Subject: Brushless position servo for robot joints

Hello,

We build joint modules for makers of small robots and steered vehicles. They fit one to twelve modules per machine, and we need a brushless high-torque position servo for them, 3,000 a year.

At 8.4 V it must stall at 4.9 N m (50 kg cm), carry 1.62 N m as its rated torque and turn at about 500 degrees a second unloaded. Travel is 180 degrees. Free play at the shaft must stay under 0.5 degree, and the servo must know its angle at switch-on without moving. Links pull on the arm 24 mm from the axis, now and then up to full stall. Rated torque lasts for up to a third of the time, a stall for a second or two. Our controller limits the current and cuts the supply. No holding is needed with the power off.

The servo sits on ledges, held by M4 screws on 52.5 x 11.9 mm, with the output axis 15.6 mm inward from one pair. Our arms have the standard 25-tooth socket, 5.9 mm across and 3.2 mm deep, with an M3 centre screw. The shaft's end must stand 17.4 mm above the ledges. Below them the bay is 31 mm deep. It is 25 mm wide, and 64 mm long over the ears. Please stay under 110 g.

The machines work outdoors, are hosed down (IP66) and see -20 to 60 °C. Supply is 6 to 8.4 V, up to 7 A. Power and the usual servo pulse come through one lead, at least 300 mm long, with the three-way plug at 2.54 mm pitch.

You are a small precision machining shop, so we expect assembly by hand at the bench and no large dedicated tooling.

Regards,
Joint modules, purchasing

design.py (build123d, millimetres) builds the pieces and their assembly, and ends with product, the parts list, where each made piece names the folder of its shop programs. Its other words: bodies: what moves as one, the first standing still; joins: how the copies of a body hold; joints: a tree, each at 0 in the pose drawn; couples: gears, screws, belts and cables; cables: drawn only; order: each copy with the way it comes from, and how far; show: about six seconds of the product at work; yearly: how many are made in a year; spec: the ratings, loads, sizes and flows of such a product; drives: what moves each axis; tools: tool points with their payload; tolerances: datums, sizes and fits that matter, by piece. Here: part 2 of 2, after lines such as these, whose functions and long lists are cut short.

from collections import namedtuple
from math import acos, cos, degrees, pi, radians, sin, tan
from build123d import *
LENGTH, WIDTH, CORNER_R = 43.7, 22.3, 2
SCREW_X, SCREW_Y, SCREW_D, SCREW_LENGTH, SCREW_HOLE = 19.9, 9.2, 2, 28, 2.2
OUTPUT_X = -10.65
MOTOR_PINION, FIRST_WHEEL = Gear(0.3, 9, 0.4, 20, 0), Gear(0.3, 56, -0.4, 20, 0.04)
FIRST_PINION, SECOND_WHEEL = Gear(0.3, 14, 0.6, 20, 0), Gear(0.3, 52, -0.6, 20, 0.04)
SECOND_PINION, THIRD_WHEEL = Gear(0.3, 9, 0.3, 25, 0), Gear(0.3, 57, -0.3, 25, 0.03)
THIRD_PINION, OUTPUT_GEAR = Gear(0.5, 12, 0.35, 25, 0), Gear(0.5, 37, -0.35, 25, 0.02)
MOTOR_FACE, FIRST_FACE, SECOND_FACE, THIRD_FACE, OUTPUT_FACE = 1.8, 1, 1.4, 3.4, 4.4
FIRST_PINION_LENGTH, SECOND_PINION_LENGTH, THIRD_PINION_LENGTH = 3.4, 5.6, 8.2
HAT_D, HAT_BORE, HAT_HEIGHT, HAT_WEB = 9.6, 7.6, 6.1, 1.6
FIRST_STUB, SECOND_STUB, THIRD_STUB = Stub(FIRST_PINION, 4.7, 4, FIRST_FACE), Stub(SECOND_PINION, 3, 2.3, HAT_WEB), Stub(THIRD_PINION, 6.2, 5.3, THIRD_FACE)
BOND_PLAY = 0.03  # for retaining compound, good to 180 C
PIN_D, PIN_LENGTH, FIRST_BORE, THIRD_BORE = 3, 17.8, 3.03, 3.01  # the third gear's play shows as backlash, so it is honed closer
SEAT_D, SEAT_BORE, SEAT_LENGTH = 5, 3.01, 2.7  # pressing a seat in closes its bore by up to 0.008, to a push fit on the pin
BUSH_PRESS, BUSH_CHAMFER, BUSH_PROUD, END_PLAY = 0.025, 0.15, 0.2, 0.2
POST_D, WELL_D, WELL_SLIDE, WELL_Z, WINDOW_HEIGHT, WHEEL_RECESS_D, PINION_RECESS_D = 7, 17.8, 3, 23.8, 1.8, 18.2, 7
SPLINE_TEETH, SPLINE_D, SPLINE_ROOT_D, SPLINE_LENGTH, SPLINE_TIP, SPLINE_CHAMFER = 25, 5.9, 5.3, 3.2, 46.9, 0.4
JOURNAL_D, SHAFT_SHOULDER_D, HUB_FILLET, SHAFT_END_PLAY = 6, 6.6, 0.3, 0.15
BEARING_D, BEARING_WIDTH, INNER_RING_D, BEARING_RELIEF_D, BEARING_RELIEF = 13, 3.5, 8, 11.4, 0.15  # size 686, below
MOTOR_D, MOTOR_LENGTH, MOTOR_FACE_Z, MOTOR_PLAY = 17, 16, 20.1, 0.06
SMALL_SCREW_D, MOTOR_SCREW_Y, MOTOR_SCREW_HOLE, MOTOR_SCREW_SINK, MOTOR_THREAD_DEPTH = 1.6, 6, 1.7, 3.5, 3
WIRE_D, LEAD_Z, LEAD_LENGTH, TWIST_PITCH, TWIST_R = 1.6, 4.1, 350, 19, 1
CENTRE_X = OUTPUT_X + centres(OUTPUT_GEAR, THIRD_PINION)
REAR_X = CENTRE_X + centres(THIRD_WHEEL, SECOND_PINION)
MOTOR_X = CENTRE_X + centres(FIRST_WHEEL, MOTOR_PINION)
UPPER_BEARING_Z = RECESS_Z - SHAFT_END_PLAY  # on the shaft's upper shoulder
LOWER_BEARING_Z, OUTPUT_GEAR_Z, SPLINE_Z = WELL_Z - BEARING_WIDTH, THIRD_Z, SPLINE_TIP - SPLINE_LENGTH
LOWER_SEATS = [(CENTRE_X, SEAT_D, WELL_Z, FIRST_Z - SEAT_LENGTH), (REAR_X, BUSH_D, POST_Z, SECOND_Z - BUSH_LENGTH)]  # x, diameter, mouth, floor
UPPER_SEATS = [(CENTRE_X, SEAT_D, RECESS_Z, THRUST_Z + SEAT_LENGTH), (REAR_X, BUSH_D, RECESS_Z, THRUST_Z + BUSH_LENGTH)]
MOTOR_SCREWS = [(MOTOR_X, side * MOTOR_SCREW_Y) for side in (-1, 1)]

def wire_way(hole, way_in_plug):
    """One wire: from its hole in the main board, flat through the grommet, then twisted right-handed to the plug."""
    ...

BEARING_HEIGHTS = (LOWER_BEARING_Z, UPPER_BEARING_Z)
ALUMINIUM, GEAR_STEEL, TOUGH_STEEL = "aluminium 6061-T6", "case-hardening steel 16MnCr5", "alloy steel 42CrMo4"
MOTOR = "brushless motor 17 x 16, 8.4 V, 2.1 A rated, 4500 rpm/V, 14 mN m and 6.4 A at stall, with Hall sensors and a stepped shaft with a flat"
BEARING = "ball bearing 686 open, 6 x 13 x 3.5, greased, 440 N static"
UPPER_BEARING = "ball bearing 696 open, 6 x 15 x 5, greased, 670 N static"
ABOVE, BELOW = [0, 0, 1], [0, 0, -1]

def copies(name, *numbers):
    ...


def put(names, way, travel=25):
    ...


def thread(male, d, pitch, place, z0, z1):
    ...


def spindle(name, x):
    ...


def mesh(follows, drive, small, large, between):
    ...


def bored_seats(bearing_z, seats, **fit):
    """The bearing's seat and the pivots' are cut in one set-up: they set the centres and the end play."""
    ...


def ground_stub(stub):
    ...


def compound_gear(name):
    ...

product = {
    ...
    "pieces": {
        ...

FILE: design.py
        **{name: {"folder": name.lower().replace(" ", "_"), "material": GEAR_STEEL, "finish": "steel"}
           for name in ("First wheel", "First pinion", "Second wheel", "Second pinion", "Third wheel", "Third pinion")},
        "Pin seat": {"folder": "pin_seat", "material": TOUGH_STEEL, "finish": "steel"},
        "Magnet carrier": {"folder": "magnet_carrier", "material": "brass C360", "finish": "brass"},
        "Main board": {"folder": "main_board", "material": "FR4", "finish": "green plastic"},
        "Encoder board": {"folder": "encoder_board", "material": "FR4", "finish": "green plastic"},
        "Grommet": {"folder": "grommet", "material": "silicone", "finish": "black rubber"},
        # both pads are cut from gap-pad sheet: ceramic-filled silicone, 3 W/m K, sold with adhesive on one side
        "Thermal pad": {"folder": "thermal_pad", "material": "silicone", "finish": "grey rubber"},
        "Bridge pad": {"folder": "bridge_pad", "material": "silicone", "finish": "grey rubber"},
        "Motor stator": {"bought": MOTOR, "material": "steel", "finish": "steel", "grams": 11.6,
                         "threads": [thread(False, SMALL_SCREW_D, 0.35, (0, y), 0, -MOTOR_THREAD_DEPTH) for x, y in MOTOR_SCREWS]},
        "Motor rotor": {"bought": MOTOR, "material": "steel", "finish": "steel", "grams": 5.2},
        "Bearing outer ring": {"bought": BEARING, "material": "bearing steel 100Cr6", "finish": "steel", "grams": 1.3},
        "Bearing inner ring": {"bought": BEARING, "material": "bearing steel 100Cr6", "finish": "steel", "grams": 0.6},
        "Upper bearing outer ring": {"bought": UPPER_BEARING, "material": "bearing steel 100Cr6", "finish": "steel", "grams": 3},
        "Upper bearing inner ring": {"bought": UPPER_BEARING, "material": "bearing steel 100Cr6", "finish": "steel", "grams": 0.9},
        "Centre pin": {"bought": "hardened needle roller DIN 5402 3 x 17.8, 0 to 0.002 under size", "material": "bearing steel 100Cr6", "finish": "steel", "grams": 1},
        "Bush": {"bought": "sintered bronze bush 2 x 4 x 2, oil-filled", "material": "bronze", "finish": "bronze", "grams": 0.13},
        "Encoder magnet": {"bought": "neodymium encoder magnet 4 x 2, grade N35SH, magnetised across", "finish": "nickel", "grams": 0.19},
        "Shaft seal": {"bought": "ORING 6x1", "material": "rubber FKM"},
        "Seam seal": {"bought": "O-ring 33 x 0.6, silicone 70", "material": "silicone", "finish": "black rubber", "grams": 0.04},
        "Case screw, thread lock": {"bought": "small pan head screw GB/T 823 M2 x 28, cross recess, stainless", "material": "stainless steel 304", "finish": "stainless steel", "grams": 0.75,
                                    "threads": [thread(True, SCREW_D, 0.4, (0, 0), 8 - SCREW_LENGTH, -SCREW_LENGTH)]},
        "Motor screw, thread lock": {"bought": "ISO7045 M1.6x6"},
        "Board screw, thread lock": {"bought": "ISO7045 M2x4"},
        "Main board screw, thread lock": {"bought": "ISO7045 M1.6x4"},
        "Stacking header": {"bought": "board stacking pin header 1 x 4, pitch 1.27, 6.4 over its insulators", "material": "brass", "finish": "black plastic", "grams": 0.15},
        "Header socket": {"bought": "socket strip 1 x 4, pitch 1.27, 3.4 high", "material": "PA6", "finish": "black plastic", "grams": 0.08},
        "Plug": {"bought": "three-way servo plug, pitch 2.54, with crimped contacts", "material": "PA6", "finish": "black plastic", "grams": 0.5},
    },
    "bodies": {
        "case": ["Middle case-1"],
        "output": ["Output shaft-1", "Magnet carrier-1", "Encoder magnet-1", "Bearing inner ring-1", "Upper bearing inner ring-1"],
        "third gear": ["Third pinion-1", "Third wheel-1"],
        "second gear": ["Second pinion-1", "Second wheel-1"],
        "first gear": ["First pinion-1", "First wheel-1"],
        "rotor": ["Motor rotor-1", "Motor pinion-1"],
    },
    "joins": [
        *[[f"{name} pinion-1", f"{name} wheel-1", "glue"] for name in ("First", "Second", "Third")],  # retaining compound; the stub teeth carry the torque
        ["Motor pinion-1", "Motor rotor-1", "glue"],
        *[[f"{part}-{n}", seat, "press"] for part in ("Pin seat", "Bush") for n, seat in ((1, "Middle case-1"), (2, "Top cover-1"))],
        ["Bearing outer ring-1", "Middle case-1", "press"],  # the upper outer ring slides in its seat
        *[[part, "Output shaft-1", "press"] for part in ("Bearing inner ring-1", "Upper bearing inner ring-1")],  # light presses against shoulders: js5 journals in bores up to 0.008 under size
        ["Magnet carrier-1", "Output shaft-1", "glue"],
        ["Encoder magnet-1", "Magnet carrier-1", "glue"],
        ["Stacking header-1", "Encoder board-1", "solder"],
        *[[part, "Main board-1", "solder"] for part in ("Header socket-1", "Motor stator-1")],
        *[[pad, "Bottom cover-1", "glue"] for pad in ("Thermal pad-1", "Bridge pad-1")],  # by their own adhesive
    ],
    "joints": [
        {**spindle("output", OUTPUT_X), "range": [-90, 90]},  # the controller's travel; there is no stop, and by hand the shaft turns all round
        spindle("third gear", CENTRE_X), spindle("second gear", REAR_X), spindle("first gear", CENTRE_X),
        {**spindle("rotor", MOTOR_X), "at": [MOTOR_X, 0, MOTOR_FACE_Z]},
    ],
    "couples": [
        mesh("third gear", "output", THIRD_PINION, OUTPUT_GEAR, ["Third pinion-1", "Output shaft-1"]),
        mesh("second gear", "third gear", SECOND_PINION, THIRD_WHEEL, ["Second pinion-1", "Third wheel-1"]),
        mesh("first gear", "second gear", FIRST_PINION, SECOND_WHEEL, ["First pinion-1", "Second wheel-1"]),
        mesh("rotor", "first gear", MOTOR_PINION, FIRST_WHEEL, ["Motor pinion-1", "First wheel-1"]),
    ],
    "drives": [{"joint": "output", "by": ["Motor stator-1", "Motor rotor-1"], "rated": 1.62, "peak": 4.9, "speed": 504, "brake": False}],
    "tools": [{"on": "Output shaft-1", "at": [OUTPUT_X, 0, SPLINE_TIP], "payload_kg": 7}],
    # Supply: 6 to 8.4 V from the host, 2.1 A rated and 6.4 A at stall, by the red and black wires to the main board's bridge.
    # 3.3 V, 30 mA, from the main board's regulator: controller, Hall sensors and encoder.
    # Motor: three half bridges on the main board, by its three phase pins; its Hall sensors by five more pins.
    # Encoder: I2C and 3.3 V by the stacking header and its socket. Command: the yellow wire, to a timer input of the controller.
    "cables": [{"d": WIRE_D, "finish": finish, "through": wire_way(hole, way)}
               for finish, hole, way in (("#d0141e plastic", -1, 0), ("#f0d020 plastic", 0, 1), ("black plastic", 1, -1))],
    "order": [
        {"put": ["Middle case-1"]},
        put(["Bearing outer ring-1", "Bearing inner ring-1"], ABOVE),  # pressed by the outer ring
        put(["Pin seat-1", "Bush-1"], ABOVE),
        {"group": "motor", "steps": [{"put": ["Motor stator-1", "Motor rotor-1"]}, put(["Motor pinion-1"], ABOVE, 5)]},
        put(["@motor"], BELOW, 30),  # with heat-conducting paste in the bore
        put(copies("Motor screw, thread lock", 1, 2), ABOVE),
        compound_gear("First"), {"put": ["@first gear"], "path": [[-WELL_SLIDE, 0, 0], [0, 0, 25]]},  # sideways into the post's window
        put(["Centre pin-1"], ABOVE),
        compound_gear("Second"), put(["@second gear"], ABOVE),
        put(["Output shaft-1"], ABOVE),  # an anvil rises through the empty sensor chamber and backs the lower inner ring
        compound_gear("Third"), put(["@third gear"], ABOVE),
        put(["Upper bearing outer ring-1", "Upper bearing inner ring-1"], ABOVE),  # pressed by a sleeve on the inner ring, with the anvil under the shaft's end
        put(["Seam seal-2"], ABOVE),
        {"group": "cover", "steps": [{"put": ["Top cover-1"]}, put(["Shaft seal-1", "Pin seat-2", "Bush-2"], BELOW)]},
        put(["@cover"], ABOVE),  # it slides over the upper bearing; the servo is then turned over, and lies on this cover
        {"group": "magnet", "steps": [{"put": ["Magnet carrier-1"]}, put(["Encoder magnet-1"], BELOW, 5)]},
        put(["@magnet"], BELOW),
        {"group": "encoder", "steps": [{"put": ["Encoder board-1"]}, put(["Stacking header-1"], BELOW, 5)]},
        put(["@encoder"], BELOW),
        put(copies("Board screw, thread lock", 1, 2), BELOW),
        put(["Grommet-1"], BELOW),  # grommet, main board and plug come as one, with the lead threaded and soldered
        {"group": "controller", "steps": [{"put": ["Main board-1"]}, put(["Header socket-1"], ABOVE, 5)]},
        put(["@controller"], BELOW),
        put(copies("Main board screw, thread lock", 1, 2), BELOW),  # the motor's pins are soldered after these are tight
        put(["Plug-1"], ABOVE),
        put(["Seam seal-1"], BELOW),
        {"group": "tray", "steps": [{"put": ["Bottom cover-1"]}, put(["Thermal pad-1", "Bridge pad-1"], ABOVE, 5)]},
        put(["@tray"], BELOW),
        put(copies("Case screw, thread lock", 1, 2, 3, 4), BELOW, 32),
    ],
    "show": [{"move": {"output": angle}, "seconds": seconds} for angle, seconds in ((90, 1.2), (-90, 2), (-30, 0.8), (30, 0.8), (0, 1.2))],
    "tolerances": {  # each wheel is hobbed on its broached hole, and each stub is ground true to its bore or pivots
        "Middle case": bored_seats(LOWER_BEARING_Z, LOWER_SEATS, size="js6"),  # M6 of the bearing's size: it grips the ring, and tighter would preload it
        "Top cover": bored_seats(UPPER_BEARING_Z, UPPER_SEATS, size=[-0.01, 0]),  # within H6 of the bearing's size, as this seat's play shows as backlash
        "Output shaft": {"features": [{"at": [JOURNAL_D / 2, 0, z + BEARING_WIDTH / 2], "size": "js5"} for z in BEARING_HEIGHTS]},  # tighter would preload these thin rings
        "Pin seat": {"features": [{"at": [(SEAT_D + BUSH_PRESS) / 2, 0, SEAT_LENGTH / 2], "size": [-0.008, 0]},  # always tight in the case
                                  {"at": [SEAT_BORE / 2, 0, SEAT_LENGTH / 2], "size": [-0.002, 0.003]}]},  # the pin's play shows as backlash
        **{f"{name} wheel": {"features": [{"at": [(stub.diameter + BOND_PLAY) / 2, 0, top - stub.length / 2], "position": 0.02}]}
           for name, stub, top in (("First", FIRST_STUB, FIRST_FACE), ("Second", SECOND_STUB, HAT_HEIGHT), ("Third", THIRD_STUB, THIRD_FACE))},
        **{f"{name} pinion": {"features": [ground_stub(stub)]} for name, stub in (("First", FIRST_STUB), ("Second", SECOND_STUB))},
        "Third pinion": {"features": [ground_stub(THIRD_STUB),
                                      {"at": [THIRD_BORE / 2, 0, THIRD_PINION_LENGTH / 2], "size": "h5"}]},  # honed up to its size and never over, for the backlash
    },
    # Watts are the input at the rated torque. Unmounted, the case sheds 1 W for each 8.5 K, so that torque is for a third of the time;
    # at the stall torque under "loads" it takes 54 W, for seconds only.
    "spec": {"grams": 102.7, "size": [None, WIDTH, SPLINE_TIP], "mates": [["Output shaft-1", "M3"]], "loads": [{"joint": "output", "newton_metres": 4.9}],
             "volts": 8.4, "watts": 17.6, "ip": 66, "celsius": [-20, 60]},
}
